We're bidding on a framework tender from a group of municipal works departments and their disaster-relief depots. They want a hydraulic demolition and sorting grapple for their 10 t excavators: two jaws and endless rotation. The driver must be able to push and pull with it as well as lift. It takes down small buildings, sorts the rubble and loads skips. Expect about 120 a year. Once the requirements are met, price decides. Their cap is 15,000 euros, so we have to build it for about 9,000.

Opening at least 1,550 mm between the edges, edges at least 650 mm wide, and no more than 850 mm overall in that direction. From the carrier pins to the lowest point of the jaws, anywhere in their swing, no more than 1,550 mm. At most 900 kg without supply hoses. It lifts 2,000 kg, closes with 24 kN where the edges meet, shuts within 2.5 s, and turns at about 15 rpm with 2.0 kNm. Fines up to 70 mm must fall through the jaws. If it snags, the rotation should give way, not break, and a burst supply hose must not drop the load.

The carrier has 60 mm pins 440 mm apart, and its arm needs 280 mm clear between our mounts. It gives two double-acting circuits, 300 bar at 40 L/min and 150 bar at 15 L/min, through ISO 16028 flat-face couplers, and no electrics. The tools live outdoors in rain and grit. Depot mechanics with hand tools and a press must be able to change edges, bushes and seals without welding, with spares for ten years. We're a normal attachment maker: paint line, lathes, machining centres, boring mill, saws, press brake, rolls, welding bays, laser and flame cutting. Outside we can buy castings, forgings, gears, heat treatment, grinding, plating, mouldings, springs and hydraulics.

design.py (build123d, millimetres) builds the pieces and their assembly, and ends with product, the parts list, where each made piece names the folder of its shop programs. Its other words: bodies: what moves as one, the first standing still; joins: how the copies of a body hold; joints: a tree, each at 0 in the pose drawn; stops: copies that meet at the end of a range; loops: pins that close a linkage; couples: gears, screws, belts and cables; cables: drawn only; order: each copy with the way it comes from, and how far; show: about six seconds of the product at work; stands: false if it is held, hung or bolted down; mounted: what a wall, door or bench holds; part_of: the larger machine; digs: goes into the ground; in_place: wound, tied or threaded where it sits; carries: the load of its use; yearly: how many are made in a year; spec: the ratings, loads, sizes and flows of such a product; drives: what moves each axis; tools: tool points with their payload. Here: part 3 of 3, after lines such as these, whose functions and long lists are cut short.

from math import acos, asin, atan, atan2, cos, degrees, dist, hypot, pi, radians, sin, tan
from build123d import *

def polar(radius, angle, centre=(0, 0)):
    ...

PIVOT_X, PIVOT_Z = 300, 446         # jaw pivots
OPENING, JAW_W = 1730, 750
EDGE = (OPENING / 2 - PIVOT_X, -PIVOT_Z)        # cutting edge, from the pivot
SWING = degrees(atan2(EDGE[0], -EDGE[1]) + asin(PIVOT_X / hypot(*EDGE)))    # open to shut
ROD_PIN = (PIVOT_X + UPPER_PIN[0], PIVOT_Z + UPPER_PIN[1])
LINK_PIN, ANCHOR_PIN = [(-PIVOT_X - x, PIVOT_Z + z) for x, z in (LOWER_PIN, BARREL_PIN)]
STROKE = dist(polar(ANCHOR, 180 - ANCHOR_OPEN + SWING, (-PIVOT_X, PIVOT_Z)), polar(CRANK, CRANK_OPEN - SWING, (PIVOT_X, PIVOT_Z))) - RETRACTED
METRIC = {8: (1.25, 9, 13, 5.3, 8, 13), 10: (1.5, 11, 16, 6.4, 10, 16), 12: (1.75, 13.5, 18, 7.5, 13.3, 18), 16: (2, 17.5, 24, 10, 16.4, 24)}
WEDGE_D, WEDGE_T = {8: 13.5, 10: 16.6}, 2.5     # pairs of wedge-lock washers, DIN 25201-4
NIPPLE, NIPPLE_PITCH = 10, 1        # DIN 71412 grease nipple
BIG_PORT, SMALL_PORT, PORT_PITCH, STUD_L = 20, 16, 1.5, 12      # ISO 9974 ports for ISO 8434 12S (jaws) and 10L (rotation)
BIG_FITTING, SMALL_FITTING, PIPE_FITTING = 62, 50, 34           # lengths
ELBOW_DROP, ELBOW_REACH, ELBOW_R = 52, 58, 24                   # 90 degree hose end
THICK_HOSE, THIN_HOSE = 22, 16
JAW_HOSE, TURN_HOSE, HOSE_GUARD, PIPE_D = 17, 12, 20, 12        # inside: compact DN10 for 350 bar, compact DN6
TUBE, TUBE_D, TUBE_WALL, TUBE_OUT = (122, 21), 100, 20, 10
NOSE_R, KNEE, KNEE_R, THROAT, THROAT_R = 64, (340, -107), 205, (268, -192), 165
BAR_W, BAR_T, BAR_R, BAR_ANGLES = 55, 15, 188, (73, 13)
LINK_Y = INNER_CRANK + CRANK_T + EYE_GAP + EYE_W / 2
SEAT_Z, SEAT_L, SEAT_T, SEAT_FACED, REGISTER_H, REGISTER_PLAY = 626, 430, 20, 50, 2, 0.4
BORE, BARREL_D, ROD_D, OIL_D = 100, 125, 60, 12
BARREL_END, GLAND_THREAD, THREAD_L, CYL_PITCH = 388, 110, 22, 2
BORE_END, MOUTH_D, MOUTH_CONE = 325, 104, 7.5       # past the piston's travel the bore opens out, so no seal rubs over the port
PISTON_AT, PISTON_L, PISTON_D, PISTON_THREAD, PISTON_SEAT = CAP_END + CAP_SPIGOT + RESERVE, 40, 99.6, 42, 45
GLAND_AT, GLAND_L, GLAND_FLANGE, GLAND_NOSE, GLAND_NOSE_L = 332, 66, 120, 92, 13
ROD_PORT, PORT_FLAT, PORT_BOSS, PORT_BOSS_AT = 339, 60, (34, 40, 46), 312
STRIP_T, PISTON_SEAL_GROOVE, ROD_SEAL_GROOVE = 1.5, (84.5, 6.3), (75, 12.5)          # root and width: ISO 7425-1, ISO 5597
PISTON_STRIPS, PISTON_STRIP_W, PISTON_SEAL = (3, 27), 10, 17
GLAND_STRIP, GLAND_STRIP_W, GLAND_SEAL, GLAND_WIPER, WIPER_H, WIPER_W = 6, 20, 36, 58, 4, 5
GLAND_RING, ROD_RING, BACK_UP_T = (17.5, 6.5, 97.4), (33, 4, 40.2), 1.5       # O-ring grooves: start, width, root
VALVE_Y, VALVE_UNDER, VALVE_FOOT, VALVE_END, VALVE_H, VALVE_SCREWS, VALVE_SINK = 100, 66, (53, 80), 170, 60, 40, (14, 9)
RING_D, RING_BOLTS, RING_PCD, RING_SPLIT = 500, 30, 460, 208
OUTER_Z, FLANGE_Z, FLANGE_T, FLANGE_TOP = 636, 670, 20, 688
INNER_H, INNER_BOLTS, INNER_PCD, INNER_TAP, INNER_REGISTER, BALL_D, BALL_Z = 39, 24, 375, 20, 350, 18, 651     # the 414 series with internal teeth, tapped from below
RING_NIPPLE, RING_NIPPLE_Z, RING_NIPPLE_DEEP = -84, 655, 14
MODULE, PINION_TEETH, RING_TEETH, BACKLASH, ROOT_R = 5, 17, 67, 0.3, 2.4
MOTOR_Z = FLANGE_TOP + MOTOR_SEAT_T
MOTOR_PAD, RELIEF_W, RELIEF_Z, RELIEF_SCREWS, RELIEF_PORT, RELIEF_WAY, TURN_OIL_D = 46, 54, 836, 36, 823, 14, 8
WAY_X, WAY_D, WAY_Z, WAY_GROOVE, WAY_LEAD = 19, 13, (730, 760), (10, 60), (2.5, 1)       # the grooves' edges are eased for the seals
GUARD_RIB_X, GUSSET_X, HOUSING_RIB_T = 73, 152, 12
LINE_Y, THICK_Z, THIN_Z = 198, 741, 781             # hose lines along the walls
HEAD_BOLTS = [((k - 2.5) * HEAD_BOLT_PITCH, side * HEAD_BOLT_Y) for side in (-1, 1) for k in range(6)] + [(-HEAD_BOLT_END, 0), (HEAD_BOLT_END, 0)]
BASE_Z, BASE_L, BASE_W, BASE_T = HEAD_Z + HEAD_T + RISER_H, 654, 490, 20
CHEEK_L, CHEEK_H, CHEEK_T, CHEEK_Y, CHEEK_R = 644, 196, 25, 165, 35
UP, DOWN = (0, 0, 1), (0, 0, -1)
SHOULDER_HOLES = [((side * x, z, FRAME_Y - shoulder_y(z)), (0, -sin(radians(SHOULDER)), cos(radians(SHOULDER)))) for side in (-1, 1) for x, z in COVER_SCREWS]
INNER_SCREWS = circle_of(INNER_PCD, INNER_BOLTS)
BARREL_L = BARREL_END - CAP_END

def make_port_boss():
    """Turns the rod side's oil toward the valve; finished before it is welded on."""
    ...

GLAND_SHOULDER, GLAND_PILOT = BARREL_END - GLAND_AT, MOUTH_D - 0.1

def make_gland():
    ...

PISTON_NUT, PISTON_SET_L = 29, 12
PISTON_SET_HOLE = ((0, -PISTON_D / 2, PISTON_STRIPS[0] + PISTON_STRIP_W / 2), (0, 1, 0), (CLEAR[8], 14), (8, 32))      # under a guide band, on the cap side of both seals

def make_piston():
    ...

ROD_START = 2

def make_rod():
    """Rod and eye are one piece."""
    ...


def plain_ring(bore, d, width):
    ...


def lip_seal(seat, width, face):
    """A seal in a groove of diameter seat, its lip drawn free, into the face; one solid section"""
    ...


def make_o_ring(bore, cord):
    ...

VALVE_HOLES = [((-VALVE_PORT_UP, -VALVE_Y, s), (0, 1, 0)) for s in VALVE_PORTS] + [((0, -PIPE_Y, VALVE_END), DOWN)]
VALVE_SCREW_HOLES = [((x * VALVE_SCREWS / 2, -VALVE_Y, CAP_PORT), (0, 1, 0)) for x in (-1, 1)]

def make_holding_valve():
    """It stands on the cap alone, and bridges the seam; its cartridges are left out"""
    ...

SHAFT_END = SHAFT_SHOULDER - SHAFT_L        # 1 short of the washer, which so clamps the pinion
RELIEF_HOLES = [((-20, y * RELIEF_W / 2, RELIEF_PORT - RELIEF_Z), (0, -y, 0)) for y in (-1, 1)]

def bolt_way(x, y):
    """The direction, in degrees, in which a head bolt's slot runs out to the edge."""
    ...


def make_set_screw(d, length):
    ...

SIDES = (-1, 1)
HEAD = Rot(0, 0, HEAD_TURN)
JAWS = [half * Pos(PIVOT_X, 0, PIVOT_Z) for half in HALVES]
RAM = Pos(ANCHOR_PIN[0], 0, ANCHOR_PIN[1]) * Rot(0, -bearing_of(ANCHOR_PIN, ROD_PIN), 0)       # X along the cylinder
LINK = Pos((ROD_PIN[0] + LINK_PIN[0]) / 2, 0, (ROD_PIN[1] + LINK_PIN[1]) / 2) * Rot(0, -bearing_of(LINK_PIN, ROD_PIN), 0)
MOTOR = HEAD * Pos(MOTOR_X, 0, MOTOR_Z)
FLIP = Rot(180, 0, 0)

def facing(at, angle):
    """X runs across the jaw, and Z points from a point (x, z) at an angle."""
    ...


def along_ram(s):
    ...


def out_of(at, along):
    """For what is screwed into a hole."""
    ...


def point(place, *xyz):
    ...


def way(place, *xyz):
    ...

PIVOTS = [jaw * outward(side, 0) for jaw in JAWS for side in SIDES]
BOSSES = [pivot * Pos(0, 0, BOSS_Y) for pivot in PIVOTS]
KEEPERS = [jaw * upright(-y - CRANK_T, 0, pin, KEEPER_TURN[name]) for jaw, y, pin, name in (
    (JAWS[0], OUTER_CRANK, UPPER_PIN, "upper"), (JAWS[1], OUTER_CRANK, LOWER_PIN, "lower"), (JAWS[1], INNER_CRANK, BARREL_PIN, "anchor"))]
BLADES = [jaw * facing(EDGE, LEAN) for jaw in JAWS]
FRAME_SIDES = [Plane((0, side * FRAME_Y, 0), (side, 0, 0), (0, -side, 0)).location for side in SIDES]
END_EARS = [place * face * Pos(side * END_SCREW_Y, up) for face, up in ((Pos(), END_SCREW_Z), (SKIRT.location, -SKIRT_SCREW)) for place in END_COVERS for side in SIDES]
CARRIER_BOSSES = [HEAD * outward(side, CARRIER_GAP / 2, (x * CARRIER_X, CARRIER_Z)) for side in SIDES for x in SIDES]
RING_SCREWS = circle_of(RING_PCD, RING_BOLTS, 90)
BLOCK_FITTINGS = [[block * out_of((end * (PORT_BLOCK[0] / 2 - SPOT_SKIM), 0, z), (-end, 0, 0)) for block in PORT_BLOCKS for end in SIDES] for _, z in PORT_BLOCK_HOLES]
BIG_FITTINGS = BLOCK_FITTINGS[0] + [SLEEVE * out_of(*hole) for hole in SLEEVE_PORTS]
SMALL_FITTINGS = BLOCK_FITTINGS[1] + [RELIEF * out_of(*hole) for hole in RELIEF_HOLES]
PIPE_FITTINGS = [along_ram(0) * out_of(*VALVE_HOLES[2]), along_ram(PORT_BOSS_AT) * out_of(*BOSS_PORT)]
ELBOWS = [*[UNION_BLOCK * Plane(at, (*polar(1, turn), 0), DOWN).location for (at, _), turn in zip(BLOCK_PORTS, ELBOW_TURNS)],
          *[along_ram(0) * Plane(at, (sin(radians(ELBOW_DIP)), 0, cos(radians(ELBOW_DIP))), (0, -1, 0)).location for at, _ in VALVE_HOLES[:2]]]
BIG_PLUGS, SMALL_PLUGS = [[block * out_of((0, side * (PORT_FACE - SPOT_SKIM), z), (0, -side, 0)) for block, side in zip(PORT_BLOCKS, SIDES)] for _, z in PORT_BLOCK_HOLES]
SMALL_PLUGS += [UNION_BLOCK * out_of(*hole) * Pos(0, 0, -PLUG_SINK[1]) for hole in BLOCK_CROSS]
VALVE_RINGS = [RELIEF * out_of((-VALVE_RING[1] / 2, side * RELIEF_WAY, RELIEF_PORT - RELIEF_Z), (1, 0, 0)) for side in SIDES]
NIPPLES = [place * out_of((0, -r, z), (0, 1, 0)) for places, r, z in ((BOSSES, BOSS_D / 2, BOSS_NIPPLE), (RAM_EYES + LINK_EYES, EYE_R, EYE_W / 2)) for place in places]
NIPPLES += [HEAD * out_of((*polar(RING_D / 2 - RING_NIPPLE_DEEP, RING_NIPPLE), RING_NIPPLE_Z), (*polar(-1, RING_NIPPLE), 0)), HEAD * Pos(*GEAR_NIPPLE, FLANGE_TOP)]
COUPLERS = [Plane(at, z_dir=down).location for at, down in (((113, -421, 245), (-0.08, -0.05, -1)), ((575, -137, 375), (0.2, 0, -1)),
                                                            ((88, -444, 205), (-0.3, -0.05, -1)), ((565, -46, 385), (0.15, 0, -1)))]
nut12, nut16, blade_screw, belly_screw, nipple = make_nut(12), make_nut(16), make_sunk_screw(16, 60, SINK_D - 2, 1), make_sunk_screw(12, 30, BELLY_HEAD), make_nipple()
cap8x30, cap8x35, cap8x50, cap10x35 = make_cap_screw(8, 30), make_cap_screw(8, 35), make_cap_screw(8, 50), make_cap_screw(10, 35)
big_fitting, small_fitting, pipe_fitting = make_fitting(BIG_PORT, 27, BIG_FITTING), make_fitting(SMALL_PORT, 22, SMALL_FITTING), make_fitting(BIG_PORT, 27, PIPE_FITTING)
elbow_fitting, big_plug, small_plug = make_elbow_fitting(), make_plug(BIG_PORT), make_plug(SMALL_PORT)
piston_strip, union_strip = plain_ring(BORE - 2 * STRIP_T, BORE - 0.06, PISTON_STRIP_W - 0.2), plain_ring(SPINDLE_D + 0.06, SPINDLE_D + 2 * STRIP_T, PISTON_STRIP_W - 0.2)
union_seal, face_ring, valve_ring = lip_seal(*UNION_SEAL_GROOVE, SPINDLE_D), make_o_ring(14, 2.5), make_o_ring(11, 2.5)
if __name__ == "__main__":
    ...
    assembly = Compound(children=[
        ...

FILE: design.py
        along_ram(PORT_BOSS_AT) * make_port_boss(),  # Port boss-1
        along_ram(GLAND_AT) * make_gland(),  # Gland-1
        along_ram(GLAND_AT + GLAND_RING[0] + (GLAND_RING[1] - BACK_UP_T) / 2) * make_o_ring(97, 4),  # Gland ring-1
        along_ram(GLAND_AT + sum(GLAND_RING[:2]) - BACK_UP_T) * plain_ring(GLAND_RING[2], MOUTH_D, BACK_UP_T),  # Back-up ring-1
        along_ram(GLAND_AT + GLAND_STRIP + 0.1) * plain_ring(ROD_D + 0.06, ROD_D + 2 * STRIP_T, GLAND_STRIP_W - 0.2),  # Rod strip-1
        along_ram(GLAND_AT + GLAND_SEAL) * lip_seal(*ROD_SEAL_GROOVE, ROD_D),  # Rod seal-1
        along_ram(GLAND_AT + GLAND_WIPER) * lip_seal(ROD_D + 2 * WIPER_H, WIPER_W, ROD_D),  # Wiper-1
        along_ram(PISTON_AT) * make_rod(),  # Rod-1
        along_ram(PISTON_AT) * make_piston(),  # Piston-1
        along_ram(PISTON_AT) * out_of((0, -PISTON_THREAD / 2 - PISTON_SET_L, PISTON_SET_HOLE[0][2]), (0, 1, 0)) * make_set_screw(8, PISTON_SET_L),  # Piston set screw-1
        along_ram(PISTON_AT + ROD_RING[0] + ROD_RING[1] / 2) * make_o_ring(40, 3),  # Rod ring-1
        along_ram(PISTON_AT + PISTON_SEAL) * lip_seal(*PISTON_SEAL_GROOVE, BORE),  # Piston seal-1
        *[along_ram(PISTON_AT + z + 0.1) * piston_strip for z in PISTON_STRIPS],  # Piston strip
        along_ram(0) * make_holding_valve(),  # Holding valve-1
        *[along_ram(0) * out_of(*hole) * Pos(0, 0, -VALVE_SINK[1]) * cap8x50 for hole in VALVE_SCREW_HOLES],  # Valve screw
        *[place * valve_ring for place in VALVE_RINGS],  # Valve ring
        *[place * elbow_fitting for place in ELBOWS],  # Elbow fitting
        *[place * pipe_fitting for place in PIPE_FITTINGS],  # Pipe fitting
        *[place * big_plug for place in BIG_PLUGS],  # Big plug
        *[place * small_plug for place in SMALL_PLUGS],  # Small plug
        *[place * big_fitting for place in BIG_FITTINGS],  # Big fitting
        *[place * small_fitting for place in SMALL_FITTINGS],  # Small fitting
        *[place * nipple for place in NIPPLES],  # Grease nipple
    ])


# ================================================================ product
S355, S235, WEAR, PIN_STEEL = "structural steel S355", "mild steel S235", "wear steel 450 HB", "alloy steel 42CrMo4"
BLUE, DARK_BLUE, RED, BROWN, RUST, GREY = "#25557f paint", "#38404f paint", "#9c4a3c paint", "#4a3b3a paint", "#74523a paint", "#7a6a5c paint"


def made(material, finish, *names, **more):
    return {name: {"folder": name.lower().replace(" ", "_"), "material": material, "finish": finish, **more} for name in names}


def bought(what, *names, **more):
    return {name: {"bought": what, **more} for name in names}


def thread(d, pitch, at, along, depth, male=False):
    return {"male": male, "d": d, "pitch": pitch, "from": list(at), "to": list(Vector(at) + Vector(along) * depth)}


def combi_screws(d, length, grams, *names):
    return bought(f"hexagon combi screw M{d} x {length}, class 8.8, with captive wedge-lock washers", *names, **STEEL, grams=grams,
                  threads=[thread(d, METRIC[d][0], (0, 0, 0), DOWN, length - WEDGE_T, True)])


def copies(name, *numbers):
    return [f"{name}-{n}" for n in numbers or [1]]


def run(name, first, last):
    return copies(name, *range(first, last + 1))


def one_of(*names):
    return [f"{name}-1" for name in names]


def welds(first, *others):
    return [[first, other, "weld"] for other in others]


def put(names, come_from=None, travel=0):
    names = [names] if isinstance(names, str) else names
    return {"put": names, "from": list(come_from), "travel": travel} if come_from else {"put": names}


def put_by(names, *path):
    return {"put": [names] if isinstance(names, str) else names, "path": [list(move) for move in path]}


def screwed(name, places, first=1, travel=80):
    """One step for each copy, along its own axis."""
    return [put(f"{name}-{n}", way(place, *UP), travel) for n, place in enumerate(places, first)]


def group(name, *steps):
    return {"group": name, "steps": list(steps)}


def hose(d, start, points, end, bodies=("head",), finish="black rubber"):
    """A line from one fitting's tip, through points, to the next fitting."""
    spots = [Vector(start.position), *map(Vector, points), Vector(end.position)]
    ways = [Vector(way(start, *UP)), *[((b - a).normalized() + (c - b).normalized()).normalized() for a, b, c in zip(spots, spots[1:], spots[2:])], -Vector(way(end, *UP))]
    return {"d": d, "finish": finish, "through": [[bodies[min(k, len(bodies) - 1)], list(spot), list(along)] for k, (spot, along) in enumerate(zip(spots, ways))]}


def coupler(place, d, length):
    """The end of a bought hose assembly: crimped ferrule, nut and ISO 16028 flat-face plug."""
    steps = ((0.72, 0, 0.4), (0.85, 0.4, 0.55), (0.65, 0.55, 0.68), (1, 0.68, 1))
    return [hose(round(d * share), place * Pos(0, 0, length * start), [], place * Pos(0, 0, length * end) * FLIP, finish="zinc steel") for share, start, end in steps]


CRANKS = [run("Upper crank", 1, 4), run("Anchor crank", 1, 2) + run("Lower crank", 1, 2)]
EYES = ["Cylinder cap-1", "Rod-1", *run("Link eye", 1, 4)]


def jaw_copies(n):
    """All that swings with jaw 1 (right) or 2 (left)."""
    counts = {"Torque tube": 1, "Root bar": 1, "Centre rib": 1, "Lip": 1, "Blade": 1, "Drive pin": 1, "Keeper": 1, "Pivot lug": 2, "Collar": 2, "Jaw side": 2, "Cross bar": 2,
              "Pivot pin": 2, "Shim": 2, "Pivot bolt": 2, "Pivot nut": 2, "Keeper screw": 2, "Rib": 6, "Blade screw": 8, "Blade nut": 8}
    own = run("Link guard", 1, 3) if n == 1 else ["Anchor pin-1", "Keeper-3", *run("Keeper screw", 5, 6)]
    return CRANKS[n - 1] + own + [copy for name, count in counts.items() for copy in run(name, count * (n - 1) + 1, count * n)]


def jaw_welds(n):
    cranks, lugs, sides = CRANKS[n - 1], run("Pivot lug", 2 * n - 1, 2 * n), run("Jaw side", 2 * n - 1, 2 * n)
    ribs = [f"Centre rib-{n}", *run("Rib", 6 * n - 5, 6 * n)]
    return [*welds(f"Torque tube-{n}", f"Root bar-{n}", f"Centre rib-{n}", *cranks, *lugs, *sides), *welds(f"Root bar-{n}", *cranks, *lugs, *sides, *ribs), *welds(f"Lip-{n}", *sides, *ribs),
            *[weld for bar in run("Cross bar", 2 * n - 1, 2 * n) for weld in welds(bar, *sides, *ribs)], *[[lug, lug.replace("Pivot lug", "Collar"), "weld"] for lug in lugs]]


def jaw_steps(n):
    jaw, first, out = JAWS[n - 1], 2 * n - 1, way(BLADES[n - 1], *UP)
    across = [way(jaw, 0, side, 0) for side in SIDES]
    steps = [put(f"Torque tube-{n}"), put(f"Root bar-{n}", way(jaw, 1, 0, 0), 50)]
    steps += [put(crank, across[k % 2], 400) for k, crank in enumerate(CRANKS[n - 1])]
    steps += [put(run("Link guard", 1, 3), UP, 50)] if n == 1 else []
    steps += [put(f"{name}-{first + k}", across[k], 150) for name in ("Pivot lug", "Collar") for k in (0, 1)]
    steps += [put(name, way(jaw, 1, 0, 0), 50) for name in (f"Centre rib-{n}", *run("Rib", 6 * n - 5, 6 * n))]
    steps += [put(f"Cross bar-{first + k}", way(jaw * facing(KNEE, angle), *UP), 50) for k, angle in enumerate(BAR_ANGLES)]
    steps += [put(f"Lip-{n}", out, 50), *[put(f"Jaw side-{first + k}", across[k], 50) for k in (0, 1)]]
    return steps + [put(f"Blade-{n}", out, 50), put(run("Blade screw", 8 * n - 7, 8 * n), out, 80), put(run("Blade nut", 8 * n - 7, 8 * n), -Vector(out), 30)]


def eye_copies(n):
    """What eye n of the cylinder and the links carries."""
    return [f"Eye bush-{n}", *run("Eye wiper", 2 * n - 1, 2 * n), f"Grease nipple-{n + 4}"]


def eye_steps(n):
    bush, rear, front, _ = eye_copies(n)
    return [put(bush, FRONT, 120), put(rear, REAR, 20), put(front, FRONT, 20), *screwed("Grease nipple", [NIPPLES[n + 3]], n + 4, 20)]


def link_steps(n):
    eyes = (2 * n - 1, 2 * n)
    return [put(f"Link bar-{n}"), *[put(f"Link eye-{k}", way(LINK, end, 0, 0), 50) for k, end in zip(eyes, (1, -1))], *[step for k in eyes for step in eye_steps(k + 2)]]


def keeper_steps(n, out, aside):
    """A keeper slides into its pin's slot; its screws come in beside the crank."""
    return [put_by(f"Keeper-{n}", way(KEEPERS[n - 1], 12, 0, 0), Vector(out) * 20, Vector(aside) * 150), put_by(run("Keeper screw", 2 * n - 1, 2 * n), Vector(out) * 33, Vector(aside) * 150)]


FRONT, REAR, LEFT, RIGHT = (0, -1, 0), (0, 1, 0), (-1, 0, 0), (1, 0, 0)
HEAD_Y, HEAD_X = [way(HEAD, 0, side, 0) for side in SIDES], [way(HEAD, side, 0, 0) for side in SIDES]
RAM_OUT, RAM_IN = way(RAM, 1, 0, 0), way(RAM, -1, 0, 0)
BIG_TIPS = [place * Pos(0, 0, BIG_FITTING) for place in BIG_FITTINGS]
SMALL_TIPS = [place * Pos(0, 0, SMALL_FITTING) for place in SMALL_FITTINGS]
PIPE_TIPS = [place * Pos(0, 0, PIPE_FITTING) for place in PIPE_FITTINGS]
ELBOW_TIPS = [place * out_of((ELBOW_REACH, 0, ELBOW_DROP), LEFT) for place in ELBOWS]
GUARD_STARTS = [HEAD * out_of((-45, side * LINE_Y, THICK_Z), LEFT) for side in SIDES]
TO_BARREL = ("frame",) * 4 + ("barrel",)
JAW_BAR, TURN_BAR, MOTOR_CC, LIFT_KG, CLOSING_KN = 300, 150, 250, 2000, 24
JAW_TORQUE = round(CLOSING_KN * hypot(*EDGE) * cos(asin(PIVOT_X / hypot(*EDGE))))            # N m on each jaw, shut
TURN_TORQUE = round(MOTOR_CC * TURN_BAR / (20 * pi) * 0.85 * RING_TEETH / PINION_TEETH)      # N m, motor at 85%
THRUST = round(JAW_BAR / 10 * pi * BORE ** 2 / 4)                                            # N: on each jaw 9 kN m open and 18 shut, 28 kN at the blades
STEEL = {"finish": "zinc steel", "material": "steel"}
POLYURETHANE, GUIDE_BAND = {"finish": "#2a6f8f plastic", "material": "TPU"}, {"finish": "brown plastic", "material": "PTFE", "flexible": True}
FABRIC_BAND = {**GUIDE_BAND, "material": "phenolic laminate"}       # the cylinder's guides take the friction of its eyes as a side load
BIG_STUD, SMALL_STUD = [[thread(d, PORT_PITCH, (0, 0, 0), DOWN, STUD_L, True)] for d in (BIG_PORT, SMALL_PORT)]

product = {
    "name": "Hydraulic demolition and sorting grapple",
    "yearly": 120,
    "pieces": {
        **made(S355, BROWN, "Adapter base", "Cheek", "Cheek gusset", "Carrier boss"),
        **made(S355, BLUE, "Head plate", "Riser", "Housing wall", "End wall", "Housing top", "Guard rib", "Top gusset", "Block bracket", "Port block", "Cover lug"),
        **made(S355, GREY, "Ring flange", "Name plate"),
        **made(S235, RED, "End cover", "Ram cover", "Anchor cover"),
        **made(S235, BROWN, "Hatch"),
        **made(S355, DARK_BLUE, "Ring seat", "Frame side", "Pivot boss", "Belly rail", "Link guard", "Pivot lug", "Collar", "Link bar", "Link eye", "Cylinder cap", "Port boss"),
        **made(S355, RUST, "Doubler", "Anchor doubler", "Jaw stop", "Torque tube"),
        **made(WEAR, DARK_BLUE, "Belly plate", "Upper crank", "Lower crank", "Anchor crank"),
        **made(WEAR, "#34506e paint", "Rib", "Centre rib"),
        **made(WEAR, RUST, "Jaw side", "Root bar", "Cross bar", "Lip", "Blade"),
        **made(PIN_STEEL, "blackened steel", "Carrier pin", "Pivot pin", "Drive pin", "Anchor pin"),
        **made(S355, "zinc steel", "Keeper", "Union block", "End washer", "Sleeve bush"),
        **made(S355, "blackened steel", "Motor seat", "Bearing spacer"),
        **made("phosphor bronze", "bronze", "Pivot bush", "Eye bush"),
        **made("case-hardening steel 16MnCr5", "steel", "Pinion"),
        **made(PIN_STEEL, "chrome", "Union spindle"),
        **made("ductile iron", "blackened steel", "Union sleeve"),
        **made(S355, DARK_BLUE, "Barrel", threads=[thread(GLAND_THREAD, CYL_PITCH, (0, 0, BARREL_L), DOWN, THREAD_L)]),
        **made("ductile iron", "blackened steel", "Gland", threads=[thread(GLAND_THREAD, CYL_PITCH, (0, 0, GLAND_SHOULDER - 4), DOWN, THREAD_L - 4, True)]),
        **made("ductile iron", "steel", "Piston", threads=[thread(PISTON_THREAD, CYL_PITCH, (0, 0, 0), UP, PISTON_NUT)]),
        **made("steel C45", "chrome", "Rod", threads=[thread(PISTON_THREAD, CYL_PITCH, (0, 0, ROD_START), UP, PISTON_NUT - 4, True)]),

        **bought("four-point ball slewing ring bearing 500 x 327 x 44, internal gear m5 z67", "Outer ring", finish=GREY, material="steel", grams=15000,
                 threads=[*[thread(12, 1.75, (*p, FLANGE_Z), DOWN, FLANGE_Z - OUTER_Z) for p in RING_SCREWS],
                          thread(NIPPLE, NIPPLE_PITCH, (*polar(RING_D / 2 - RING_NIPPLE_DEEP, RING_NIPPLE), RING_NIPPLE_Z), (*polar(-1, RING_NIPPLE), 0), 9)]),
        **bought("four-point ball slewing ring bearing 500 x 327 x 44, internal gear m5 z67", "Inner ring", finish="steel", material="steel", grams=13000,
                 threads=[thread(12, 1.75, (*p, SEAT_Z), UP, INNER_TAP) for p in INNER_SCREWS]),
        **bought("orbital hydraulic motor 250 cm3, 175 bar", "Motor", finish="black paint", material="cast iron", grams=7400,
                 threads=[thread(8, 1.25, (-MOTOR_PAD, 0, RELIEF_Z - MOTOR_Z + z * RELIEF_SCREWS / 2), RIGHT, 14) for z in SIDES]),
        **bought("orbital hydraulic motor 250 cm3, 175 bar", "Motor shaft", finish="steel", material="steel", grams=900, threads=[thread(8, 1.25, (0, 0, SHAFT_END), UP, 18)]),
        **bought("needle roller bearing NA4910-2RS, 50 x 72 x 23", "Bearing inner", "Bearing outer", finish="steel", material="steel", grams=150),
        **bought("pack of steel pin shims 51 x 80, in leaves of 1", "Shim", finish="steel", material="steel", grams=70),
        **bought("pack of steel pin shims 61 x 90, in leaves of 0.5", "Link shim", finish="steel", material="steel", grams=40),
        **bought("parallel key DIN 6885 A 10 x 8 x 45", "Key", finish="steel", material="steel", grams=27),
        **bought("cross-port relief valve 170 bar, flanged", "Relief valve", **STEEL, grams=850, threads=[thread(SMALL_PORT, PORT_PITCH, *hole, STUD_L) for hole in RELIEF_HOLES]),
        **bought("double load-holding valve 350 bar 60 L/min, flanged", "Holding valve", **STEEL, grams=1700, threads=[thread(BIG_PORT, PORT_PITCH, *hole, STUD_L + 2) for hole in VALVE_HOLES]),
        **bought("hose fitting 12S with M20x1.5 stud", "Big fitting", **STEEL, grams=210, threads=BIG_STUD),
        **bought("hose fitting 10L with M16x1.5 stud", "Small fitting", **STEEL, grams=120, threads=SMALL_STUD),
        **bought("90 degree hose fitting 12S with M20x1.5 stud", "Elbow fitting", **STEEL, grams=230, threads=BIG_STUD),
        **bought("pipe fitting 12S with M20x1.5 stud", "Pipe fitting", **STEEL, grams=120, threads=BIG_STUD),
        **bought("sealing plug DIN 908 M20x1.5", "Big plug", **STEEL, grams=40, threads=BIG_STUD),
        **bought("sealing plug DIN 908 M16x1.5", "Small plug", **STEEL, grams=24, threads=SMALL_STUD),
        **bought("grease nipple DIN 71412 M10x1", "Grease nipple", **STEEL, grams=8, threads=[thread(NIPPLE, NIPPLE_PITCH, (0, 0, 0), DOWN, 6, True)]),
        **bought("lip seal profile for slewing rings, NBR, cut from the roll", "V-ring", finish="black rubber", material="rubber NBR", grams=65),
        **bought("V-ring seal V-120A, NBR", "Sleeve ring", finish="black rubber", material="rubber NBR", grams=22),
        **bought("piston seal 100 x 84.5 x 6.3, hard polyurethane on an energiser, 400 bar", "Piston seal", **POLYURETHANE, grams=13),
        **bought("rod seal 60 x 75 x 12.5, polyurethane with anti-extrusion ring, 500 bar", "Rod seal", **POLYURETHANE, grams=21),
        **bought("rotary seal 70 x 80 x 5, double-acting, hard polyurethane on an energiser, 400 bar", "Union seal", **POLYURETHANE, grams=6),
        **bought("back-up ring 97.4 x 104 x 1.5, hard polyurethane", "Back-up ring", **POLYURETHANE, grams=2),
        **bought("wiper seal 60 x 68 x 5", "Wiper", **POLYURETHANE, grams=4), **bought("wiper seal 70 x 78 x 5", "Union wiper", **POLYURETHANE, grams=4),
        **bought("pin dust seal 60 x 70 x 4, steel cased", "Eye wiper", **POLYURETHANE, grams=10), **bought("pin dust seal 50 x 60 x 4, steel cased", "Pivot wiper", **POLYURETHANE, grams=8),
        **bought("fabric-reinforced guide band 10 x 1.5, cut from the roll", "Piston strip", **FABRIC_BAND, grams=6),
        **bought("guide band 10 x 1.5, cut from the roll, 222 long", "Union strip", **GUIDE_BAND, grams=7),
        **bought("fabric-reinforced guide band 20 x 1.5, cut from the roll", "Rod strip", **FABRIC_BAND, grams=7),
        **bought("ORING 97x4", "Gland ring"), **bought("ORING 40x3", "Rod ring"), **bought("ORING 14x2.5", "Face ring"), **bought("ORING 11x2.5", "Valve ring"),
        **bought("countersunk socket screw M16 x 60, class 10.9", "Blade screw", finish=RUST, material="steel", grams=110, threads=[thread(16, 2, (0, 0, -10), DOWN, 50, True)]),
        **bought("all-metal lock nut ISO 7042 M16, class 10", "Carrier nut", "Head nut", "Blade nut", **STEEL, grams=38, threads=[thread(16, 2, (0, 0, 0), UP, METRIC[16][4])]),
        **bought("all-metal lock nut ISO 7042 M12, class 10", "Pivot nut", **STEEL, grams=17, threads=[thread(12, 1.75, (0, 0, 0), UP, METRIC[12][4])]),
        **combi_screws(8, 20, 16, "Hatch screw", "Cover screw"), **combi_screws(10, 20, 26, "End cover screw"), **combi_screws(10, 25, 29, "Keeper screw"),
        # the other screws in tapped holes, the gland and the piston are set with thread locker
        **bought("ISO4017 M16x130", "Carrier bolt"), **bought("ISO4017 M16x65", "Head bolt"), **bought("ISO7089 M16", "Head washer"), **bought("ISO4026 M8x12", "Piston set screw"),
        **bought("ISO4017 M12x100", "Pivot bolt"), **bought("ISO10642 M12x30", "Belly screw"), **bought("ISO4017 M8x20", "Pinion screw"),
        **bought("ISO4762 M12x40", "Flange screw", finish="zinc steel"), **bought("ISO4762 M12x35", "Ring screw"), **bought("ISO4762 M12x60", "Motor screw"), **bought("ISO4762 M10x35", "Block screw"),
        **bought("ISO4762 M8x30", "Spindle screw"), **bought("ISO4762 M8x35", "Sleeve screw"), **bought("ISO4762 M8x50", "Relief screw", "Valve screw"),
    },
    "bodies": {
        "head": one_of("Head plate", "Adapter base", "Ring flange", "Outer ring"),
        "frame": [*one_of("Ring seat", "Inner ring", "V-ring", "Union spindle", "Union block", "Belly plate", "Ram cover", "Anchor cover"),
                  *[copy for name in ("Frame side", "Doubler", "Anchor doubler", "Name plate", "Hatch", "Belly rail", "Face ring", "Block screw", "Elbow fitting") for copy in run(name, 1, 2)],
                  *[copy for name in ("Pivot boss", "Pivot bush", "Pivot wiper", "Jaw stop", "Spindle screw", "Grease nipple") for copy in run(name, 1, 4)],
                  *run("Ring screw", 1, INNER_BOLTS), *run("Hatch screw", 1, 8), *run("Cover screw", 1, 8), *run("Belly screw", 1, 6), *run("Small plug", 3, 4)],
        "pinion": one_of("Motor shaft", "Key", "Pinion", "End washer", "Pinion screw", "Bearing inner"),
        "right jaw": jaw_copies(1),
        "left jaw": jaw_copies(2),
        "barrel": [*one_of("Barrel", "Cylinder cap", "Port boss", "Gland", "Gland ring", "Back-up ring", "Rod strip", "Rod seal", "Wiper", "Holding valve"), *eye_copies(1),
                   *run("Valve screw", 1, 2), *run("Pipe fitting", 1, 2), *run("Elbow fitting", 3, 4), "Face ring-3"],
        "rod": [*one_of("Rod", "Piston", "Piston set screw", "Rod ring", "Piston seal"), *run("Piston strip", 1, 2), *eye_copies(2)],
        "front link": ["Link bar-1", *run("Link eye", 1, 2), *run("Link shim", 1, 4), *eye_copies(3), *eye_copies(4)],
        "rear link": ["Link bar-2", *run("Link eye", 3, 4), *run("Link shim", 5, 8), *eye_copies(5), *eye_copies(6)],
    },
    "joins": [      # MAG fillets of throat 5 to 7, of 10 where the cranks wrap the torque tubes, and a full-penetration vee round the barrel; beads are not drawn
        *[weld for n in (1, 2) for weld in [
            *welds(f"Riser-{n}", "Head plate-1", "Adapter base-1"),
            *welds(f"Cheek-{n}", "Adapter base-1", *run("Cheek gusset", 4 * n - 3, 4 * n), *run("Carrier boss", 2 * n - 1, 2 * n)),
            *welds(f"Housing wall-{n}", "Ring flange-1", "Housing top-1", f"Top gusset-{n}", f"Block bracket-{n}", *run("Guard rib", 2 * n - 1, 2 * n), *copies("Cover lug", n, 5 - n, n + 4, 9 - n)),
            *welds(f"Block bracket-{n}", f"Port block-{n}", "Housing top-1"), *welds(f"Top gusset-{n}", "Housing top-1"),
            *welds(f"Frame side-{n}", "Ring seat-1", f"Doubler-{n}", f"Anchor doubler-{n}", f"Name plate-{n}", f"Belly rail-{n}", *copies("Pivot boss", n, 5 - n)),
            *welds(f"Doubler-{n}", f"Pivot boss-{n}", f"Jaw stop-{n}"), *welds(f"Anchor doubler-{n}", f"Pivot boss-{5 - n}", f"Jaw stop-{5 - n}"),
            *welds(f"Link bar-{n}", *run("Link eye", 2 * n - 1, 2 * n)), *jaw_welds(n)]],
        *welds("Adapter base-1", *run("Cheek gusset", 1, 8)),
        *welds("Ring flange-1", *run("End wall", 1, 2), *run("Guard rib", 1, 4)), *welds("Housing top-1", *run("Guard rib", 1, 4)),
        *[weld for n, cranks in enumerate(((1, 3), (2, 4), (1, 2)), 1) for weld in welds(f"Link guard-{n}", *copies("Upper crank", *cranks))],
        *welds("Barrel-1", "Cylinder cap-1", "Port boss-1"),
        *[[f"{name}-{n}", f"Pivot boss-{n}", "press"] for n in range(1, 5) for name in ("Pivot bush", "Pivot wiper")],
        *[[copy, eye, "press"] for n, eye in enumerate(EYES, 1) for copy in eye_copies(n)[:3]],
        ["Bearing inner-1", "Pinion-1", "press"], ["Sleeve ring-1", "Union sleeve-1", "press"],
    ],
    "joints": [
        {"name": "rotation", "type": "hinge", "on": "head", "moves": "frame", "at": [0, 0, BALL_Z], "axis": UP},
        {"name": "motor", "type": "hinge", "on": "head", "moves": "pinion", "at": point(MOTOR, 0, 0, 0), "axis": UP},
        {"name": "right jaw", "type": "hinge", "on": "frame", "moves": "right jaw", "at": [PIVOT_X, 0, PIVOT_Z], "axis": REAR, "range": [0, SWING]},
        {"name": "left jaw", "type": "hinge", "on": "frame", "moves": "left jaw", "at": [-PIVOT_X, 0, PIVOT_Z], "axis": FRONT, "range": [0, SWING]},
        {"name": "anchor", "type": "hinge", "on": "left jaw", "moves": "barrel", "at": point(RAM, 0, 0, 0), "axis": FRONT},
        {"name": "stroke", "type": "slide", "on": "barrel", "moves": "rod", "at": point(RAM, GLAND_AT, 0, 0), "axis": RAM_OUT, "range": [0, STROKE]},
        *[{"name": link, "type": "hinge", "on": "right jaw", "moves": link, "at": [ROD_PIN[0], side * LINK_Y, ROD_PIN[1]], "axis": REAR} for link, side in zip(("front link", "rear link"), SIDES)],
    ],
    "loops": [{"between": ["rod", "right jaw"], "at": [ROD_PIN[0], 0, ROD_PIN[1]], "axis": REAR},
              *[{"between": [link, "left jaw"], "at": [LINK_PIN[0], side * LINK_Y, LINK_PIN[1]], "axis": REAR} for link, side in zip(("front link", "rear link"), SIDES)]],
    "couples": [{"follows": "motor", "drive": "rotation", "ratio": RING_TEETH / PINION_TEETH, "between": ["Pinion-1", "Inner ring-1"]}],
    "stops": [*[{"joint": "stroke", "at": 0, "between": [f"Pivot lug-{n}", f"Jaw stop-{n}"]} for n in (1, 3)], {"joint": "stroke", "at": STROKE, "between": ["Blade-1", "Blade-2"]}],
    "drives": [     # 15 L/min turn it at 15 rpm, and it slips at 170 bar; 40 L/min shut the jaws in 2.2 s, and the carrier relieves at 320 bar
        {"joint": "rotation", "by": ["Motor-1", "Motor shaft-1"], "rated": TURN_TORQUE, "peak": round(TURN_TORQUE * 170 / TURN_BAR), "speed": 90, "brake": False},
        # the brake is the holding valve; the rod pulls with 151 kN at 133 mm/s, and only its push is listed
        {"joint": "stroke", "by": ["Barrel-1", "Piston-1"], "rated": THRUST, "peak": round(THRUST * 320 / JAW_BAR), "speed": 85, "brake": True},
    ],
    "tools": [{"on": "Blade-1", "at": [OPENING / 2, 0, 0], "payload_kg": LIFT_KG}],
    # No electrics: the carrier gives two double-acting circuits, and its valves stop all motion when they centre.
    # Jaws, 300 bar 40 L/min: thick hoses, port blocks, union sleeve, spindle, union block, holding valve, then the cap (front line, shuts) or the pipe to the rod side (rear line, opens); all 12S.
    # Rotation, 150 bar 15 L/min: thin hoses, port blocks, relief valve, motor.
    "cables": [
        hose(THICK_HOSE, BIG_TIPS[0], [(-335, -160, 748), (-388, -70, 785), (-360, 60, 815), (-270, 200, 825), (-130, 290, 800), (40, 290, 760), (200, 210, 725), (272, 50, 700),
                               (258, -110, 682), (205, -250, 640), (160, -335, 566), (138, -388, 450)], COUPLERS[0] * FLIP),
        hose(THIN_HOSE, SMALL_TIPS[0], [(-315, -160, 783), (-352, -70, 800), (-325, 60, 790), (-262, 165, 845), (-130, 268, 825), (40, 268, 785), (190, 200, 750), (288, 50, 682),
                                 (262, -135, 655), (195, -290, 603), (160, -382, 490), (127, -427, 347)], COUPLERS[2] * FLIP),
        hose(THICK_HOSE, BIG_TIPS[2], [(-350, 170, 725), (-450, 65, 682), (-479, -71, 637), (-447, -185, 596), (-371, -275, 560), (-275, -334, 537), (-150, -355, 522), (-40, -350, 527),
                               (84, -322, 547), (212, -295, 586), (338, -270, 612), (440, -205, 592), (525, -145, 520)], COUPLERS[1] * FLIP),
        hose(THIN_HOSE, SMALL_TIPS[2], [(-320, 178, 762), (-395, 100, 680), (-425, -55, 590), (-400, -175, 570), (-335, -255, 562), (-225, -305, 520), (-41, -335, 490), (113, -330, 518),
                                 (207, -318, 565), (304, -250, 622), (400, -140, 600), (490, -62, 572), (545, -46, 490)], COUPLERS[3] * FLIP),
        *[length for place, size in zip(COUPLERS, ((38, 120), (38, 120), (26, 80), (26, 80))) for length in coupler(place, *size)],
        # a steel spring guard sheathes each jaw hose where it passes the housing's window
        *[hose(JAW_HOSE, BIG_TIPS[1 + 2 * k], [], start * FLIP) for k, start in enumerate(GUARD_STARTS)],
        *[hose(HOSE_GUARD, GUARD_STARTS[k], [point(HEAD, 16, side * LINE_Y, THICK_Z), point(HEAD, 72, side * 164, (THICK_Z + WAY_Z[k]) / 2)], BIG_TIPS[4 + k], finish="zinc steel")
          for k, side in enumerate(SIDES)],
        *[hose(TURN_HOSE, SMALL_TIPS[1 + 2 * k], [point(HEAD, -10, side * LINE_Y, THIN_Z), point(HEAD, 50, side * 150, 795)], SMALL_TIPS[4 + k]) for k, side in enumerate(SIDES)],
        # two loops follow the floating barrel, and bend to R65 at the tightest
        hose(JAW_HOSE, ELBOW_TIPS[0], [(84, -194, 531), (120, -212, 484), (114, -211, 422), (70, -193, 383), (11, -173, 381), (-44, -158, 405)], ELBOW_TIPS[2], TO_BARREL),
        hose(JAW_HOSE, ELBOW_TIPS[1], [(128, -148, 533), (164, -167, 490), (159, -177, 432), (115, -175, 394), (56, -166, 390), (2, -156, 412)], ELBOW_TIPS[3], TO_BARREL),
        hose(PIPE_D, PIPE_TIPS[0], [], PIPE_TIPS[1], ("barrel",), "zinc steel"),
    ],
    "order": [
        # frame weldment
        put("Ring seat-1"), put("Frame side-1", FRONT, 100), put("Frame side-2", REAR, 100), put(run("Belly rail", 1, 2), DOWN, 60),
        *[step for n, out in enumerate((FRONT, REAR), 1) for step in (put([f"Doubler-{n}", f"Anchor doubler-{n}", f"Name plate-{n}"], out, 50), put(copies("Jaw stop", n, 5 - n), out, 50))],
        *screwed("Pivot boss", BOSSES, travel=100), *screwed("Pivot bush", BOSSES, travel=100), *screwed("Pivot wiper", [place * FLIP for place in BOSSES], travel=20),
        put(run("Grease nipple", 1, 4), DOWN, 100),
        # union spindle and slewing ring
        group("spindle", put("Union block-1"), put(run("Small plug", 3, 4), FRONT, 30), put(run("Face ring", 1, 2), UP, 20), put("Union spindle-1", UP, 30), put(run("Block screw", 1, 2), DOWN, 50)),
        put("@spindle", UP, 60), put(run("Spindle screw", 1, 4), UP, 200), put("Elbow fitting-2", DOWN, 20), put("Elbow fitting-1", DOWN, 20),
        group("slewing ring", put(["Inner ring-1", "Outer ring-1"]), put("V-ring-1", DOWN, 30), *screwed("Grease nipple", NIPPLES[10:11], 11, 30)),
        put("@slewing ring", UP, 220), put(run("Ring screw", 1, INNER_BOLTS), DOWN, 60),
        # cylinder: guide bands are laid round in their grooves; piston and gland are screwed home, and seals are stretched or folded in
        group("gland", put("Gland-1"), {"put": ["Rod strip-1"], "in_place": "wound"}, put("Rod seal-1", RAM_OUT, 40), put("Wiper-1", RAM_OUT, 20),
              put("Back-up ring-1", RAM_IN, 30), put("Gland ring-1", RAM_IN, 30)),
        group("piston", put("Piston-1"), put("Piston seal-1", RAM_IN, 40)),
        group("rod", put("Rod-1"), *eye_steps(2), put("@gland", RAM_IN, 320), put("Rod ring-1", RAM_IN, 50), put("@piston", RAM_IN, 60), put("Piston set screw-1", FRONT, 50),
              {"put": run("Piston strip", 1, 2), "in_place": "wound"}),
        group("valve", put("Holding valve-1"), put("Face ring-3", REAR, 20), put("Pipe fitting-1", RAM_OUT, 20)),
        group("cylinder", put("Barrel-1"), put("Cylinder cap-1", RAM_IN, 50), put("Port boss-1", FRONT, 30), *eye_steps(1), put("@rod", RAM_OUT, 320), put("Pipe fitting-2", RAM_IN, 20),
              put("@valve", FRONT, 60), put(run("Valve screw", 1, 2), FRONT, 80), put("Elbow fitting-3", FRONT, 20), put("Elbow fitting-4", FRONT, 20)),
        # the jaws, the cylinder and the links are pinned together in the open; then the frame is lowered onto them
        group("front link", *link_steps(1)), group("rear link", *link_steps(2)), group("left jaw", *jaw_steps(2)),
        group("linkage", *jaw_steps(1), put("@cylinder", LEFT, 150), put("@front link", DOWN, 150), put("@rear link", DOWN, 150), put(copies("Link shim", 1, 2, 5, 6), UP, 120),
              put("Drive pin-1", FRONT, 520), *keeper_steps(1, FRONT, UP), put("@left jaw", LEFT, 250), put("Anchor pin-1", REAR, 480), *keeper_steps(3, REAR, UP),
              put(copies("Link shim", 3, 4, 7, 8), DOWN, 120), put("Drive pin-2", REAR, 620), *keeper_steps(2, REAR, DOWN)),
        put("@linkage", DOWN, 300), put(run("Shim", 1, 4), DOWN, 120),
        *screwed("Pivot pin", PIVOTS, travel=220), put(run("Pivot bolt", 1, 4), UP, 160), put(run("Pivot nut", 1, 4), DOWN, 40),
        put("Belly plate-1", DOWN, 80), put(run("Belly screw", 1, 6), DOWN, 50),
        # housing
        group("sleeve", put("Union sleeve-1"), {"put": run("Union strip", 1, 2), "in_place": "wound"}, put("Union seal-2", UP, 70), put("Union seal-3", UP, 40), put("Union seal-1", DOWN, 40),
              put("Union wiper-1", UP, 20), put("Sleeve ring-1", DOWN, 20), *screwed("Big fitting", BIG_FITTINGS[4:], 5, 20)),
        group("motor seat", put("Motor seat-1"), put(["Bearing inner-1", "Bearing outer-1"], UP, 60), put("Bearing spacer-1", UP, 40)),
        group("motor", put(["Motor-1", "Motor shaft-1"]), put("Key-1", HEAD_X[1], 20), put(run("Valve ring", 1, 2), HEAD_X[0], 20), put("Relief valve-1", HEAD_X[0], 30),
              put(run("Relief screw", 1, 2), HEAD_X[0], 70), *screwed("Small fitting", SMALL_FITTINGS[4:], 5, 20)),
        group("housing", put("Ring flange-1"), put(run("End wall", 1, 2), UP, 100), put(run("Housing wall", 1, 2), UP, 200), put("Housing top-1", UP, 50),
              *[step for k, out in enumerate(HEAD_Y) for step in (put([*run("Guard rib", 2 * k + 1, 2 * k + 2), f"Top gusset-{k + 1}", f"Block bracket-{k + 1}"], out, 130),
                                                                  put(copies("Cover lug", k + 1, 4 - k, k + 5, 8 - k), out, 100), put(f"Port block-{k + 1}", out, 100),
                                                                  put([f"Big plug-{k + 1}", f"Small plug-{k + 1}"], out, 30))],
              put("Grease nipple-12", UP, 30), put("@sleeve", UP, 220), put(run("Sleeve bush", 1, 4), DOWN, 40), put(run("Sleeve screw", 1, 4), DOWN, 50),
              put("@motor seat", UP, 240), put("Pinion-1", DOWN, 80), put("@motor", UP, 260), put(run("Motor screw", 1, 4), UP, 220), put("End washer-1", DOWN, 30), put("Pinion screw-1", DOWN, 50)),
        put("@housing", UP, 220),
        *[put_by(f"Flange screw-{n}", (0, 0, 41), way(HEAD, *polar(150, bolt_way(x, y if abs(x) < GUSSET_X else 0)), 0)) for n, (x, y) in enumerate(RING_SCREWS, 1)],
        *[put_by(f"{name}-{k + 1}", way(places[k], 0, 0, 97), way(HEAD, 0, 150 * SIDES[k // 2], 0)) if k % 2 else put(f"{name}-{k + 1}", HEAD_X[0], 100)
          for name, places in zip(("Big fitting", "Small fitting"), BLOCK_FITTINGS) for k in range(4)],
        # adapter: each bolt slides into its slot with its washer on
        *[group(f"head bolt {n}", put(f"Head bolt-{n}"), put(f"Head washer-{n}", DOWN, 70)) for n in range(1, len(HEAD_BOLTS) + 1)],
        group("adapter", put("Adapter base-1"), put(run("Riser", 1, 2), DOWN, 50), put("Head plate-1", DOWN, 50), put(run("Cheek", 1, 2), UP, 50), put(run("Cheek gusset", 1, 8), UP, 220),
              *screwed("Carrier boss", CARRIER_BOSSES, travel=120), put(run("Carrier pin", 1, 2), HEAD_Y[0], 540), put(run("Carrier bolt", 1, 4), UP, 160),
              *[put_by(run("Carrier nut", 2 * k + 1, 2 * k + 2), (0, 0, -27), Vector(out) * 60) for k, out in enumerate(HEAD_Y)],
              *[put(f"@head bolt {n}", way(HEAD, *polar(1, bolt_way(*p)), 0), 60) for n, p in enumerate(HEAD_BOLTS, 1)]),
        put("@adapter", UP, 80),
        *[put_by(f"Head nut-{n}", (0, 0, -24), way(HEAD, *polar(100, bolt_way(*p)), 0)) for n, p in enumerate(HEAD_BOLTS, 1)],
        # covers
        put("End cover-1", HEAD_X[1], 80), put("End cover-2", HEAD_X[0], 80), *screwed("End cover screw", END_EARS, travel=30),
        put("Ram cover-1", (1, 0, 0.1), 60), put("Anchor cover-1", (-1, 0, 0.1), 150),
        *screwed("Cover screw", [place * out_of(*hole) for place in FRAME_SIDES for hole in SHOULDER_HOLES], travel=40),
        *[step for k, out in enumerate((FRONT, REAR)) for step in (put(f"Hatch-{k + 1}", out, 30), put(run("Hatch screw", 4 * k + 1, 4 * k + 4), out, 30))],
    ],
    "show": [{"move": {"stroke": STROKE}, "seconds": 2.2}, {"move": {"stroke": 0}, "seconds": 1.6}, {"move": {"rotation": 180}, "seconds": 2}, {"move": {"stroke": STROKE}, "seconds": 2.2}],
    "stands": False,        # it hangs on the carrier at work, and is parked open on its blades
    "mounted": run("Carrier pin", 1, 2),
    "part_of": "excavator",
    "digs": run("Blade", 1, 2),
    "carries": [{"on": run("Blade", 1, 2), "newtons": round(LIFT_KG * 9.81)}],
    "spec": {
        "size": [OPENING + 40, JAW_W + 2 * TUBE_OUT, BASE_Z + BASE_T + CHEEK_H],
        "grams": 741000,
        "work": [{"drive": "stroke", "by": "fluid", "out": "right jaw", "travel": round(SWING), "newtons": JAW_TORQUE * 1000, "rated": THRUST}],
        "loads": [{"in": "Barrel-1", "bar": JAW_BAR}, {"in": "Union sleeve-1", "bar": JAW_BAR}, {"joint": "right jaw", "newton_metres": JAW_TORQUE}, {"joint": "rotation", "newton_metres": TURN_TORQUE}],
        "flows": [{"of": "oil", "bar": JAW_BAR, "in": point(BIG_FITTINGS[4 + k], 0, 0, -15), "out": point(ELBOWS[k], 0, 0, -15), "bore": 9} for k in (0, 1)],
    },
}
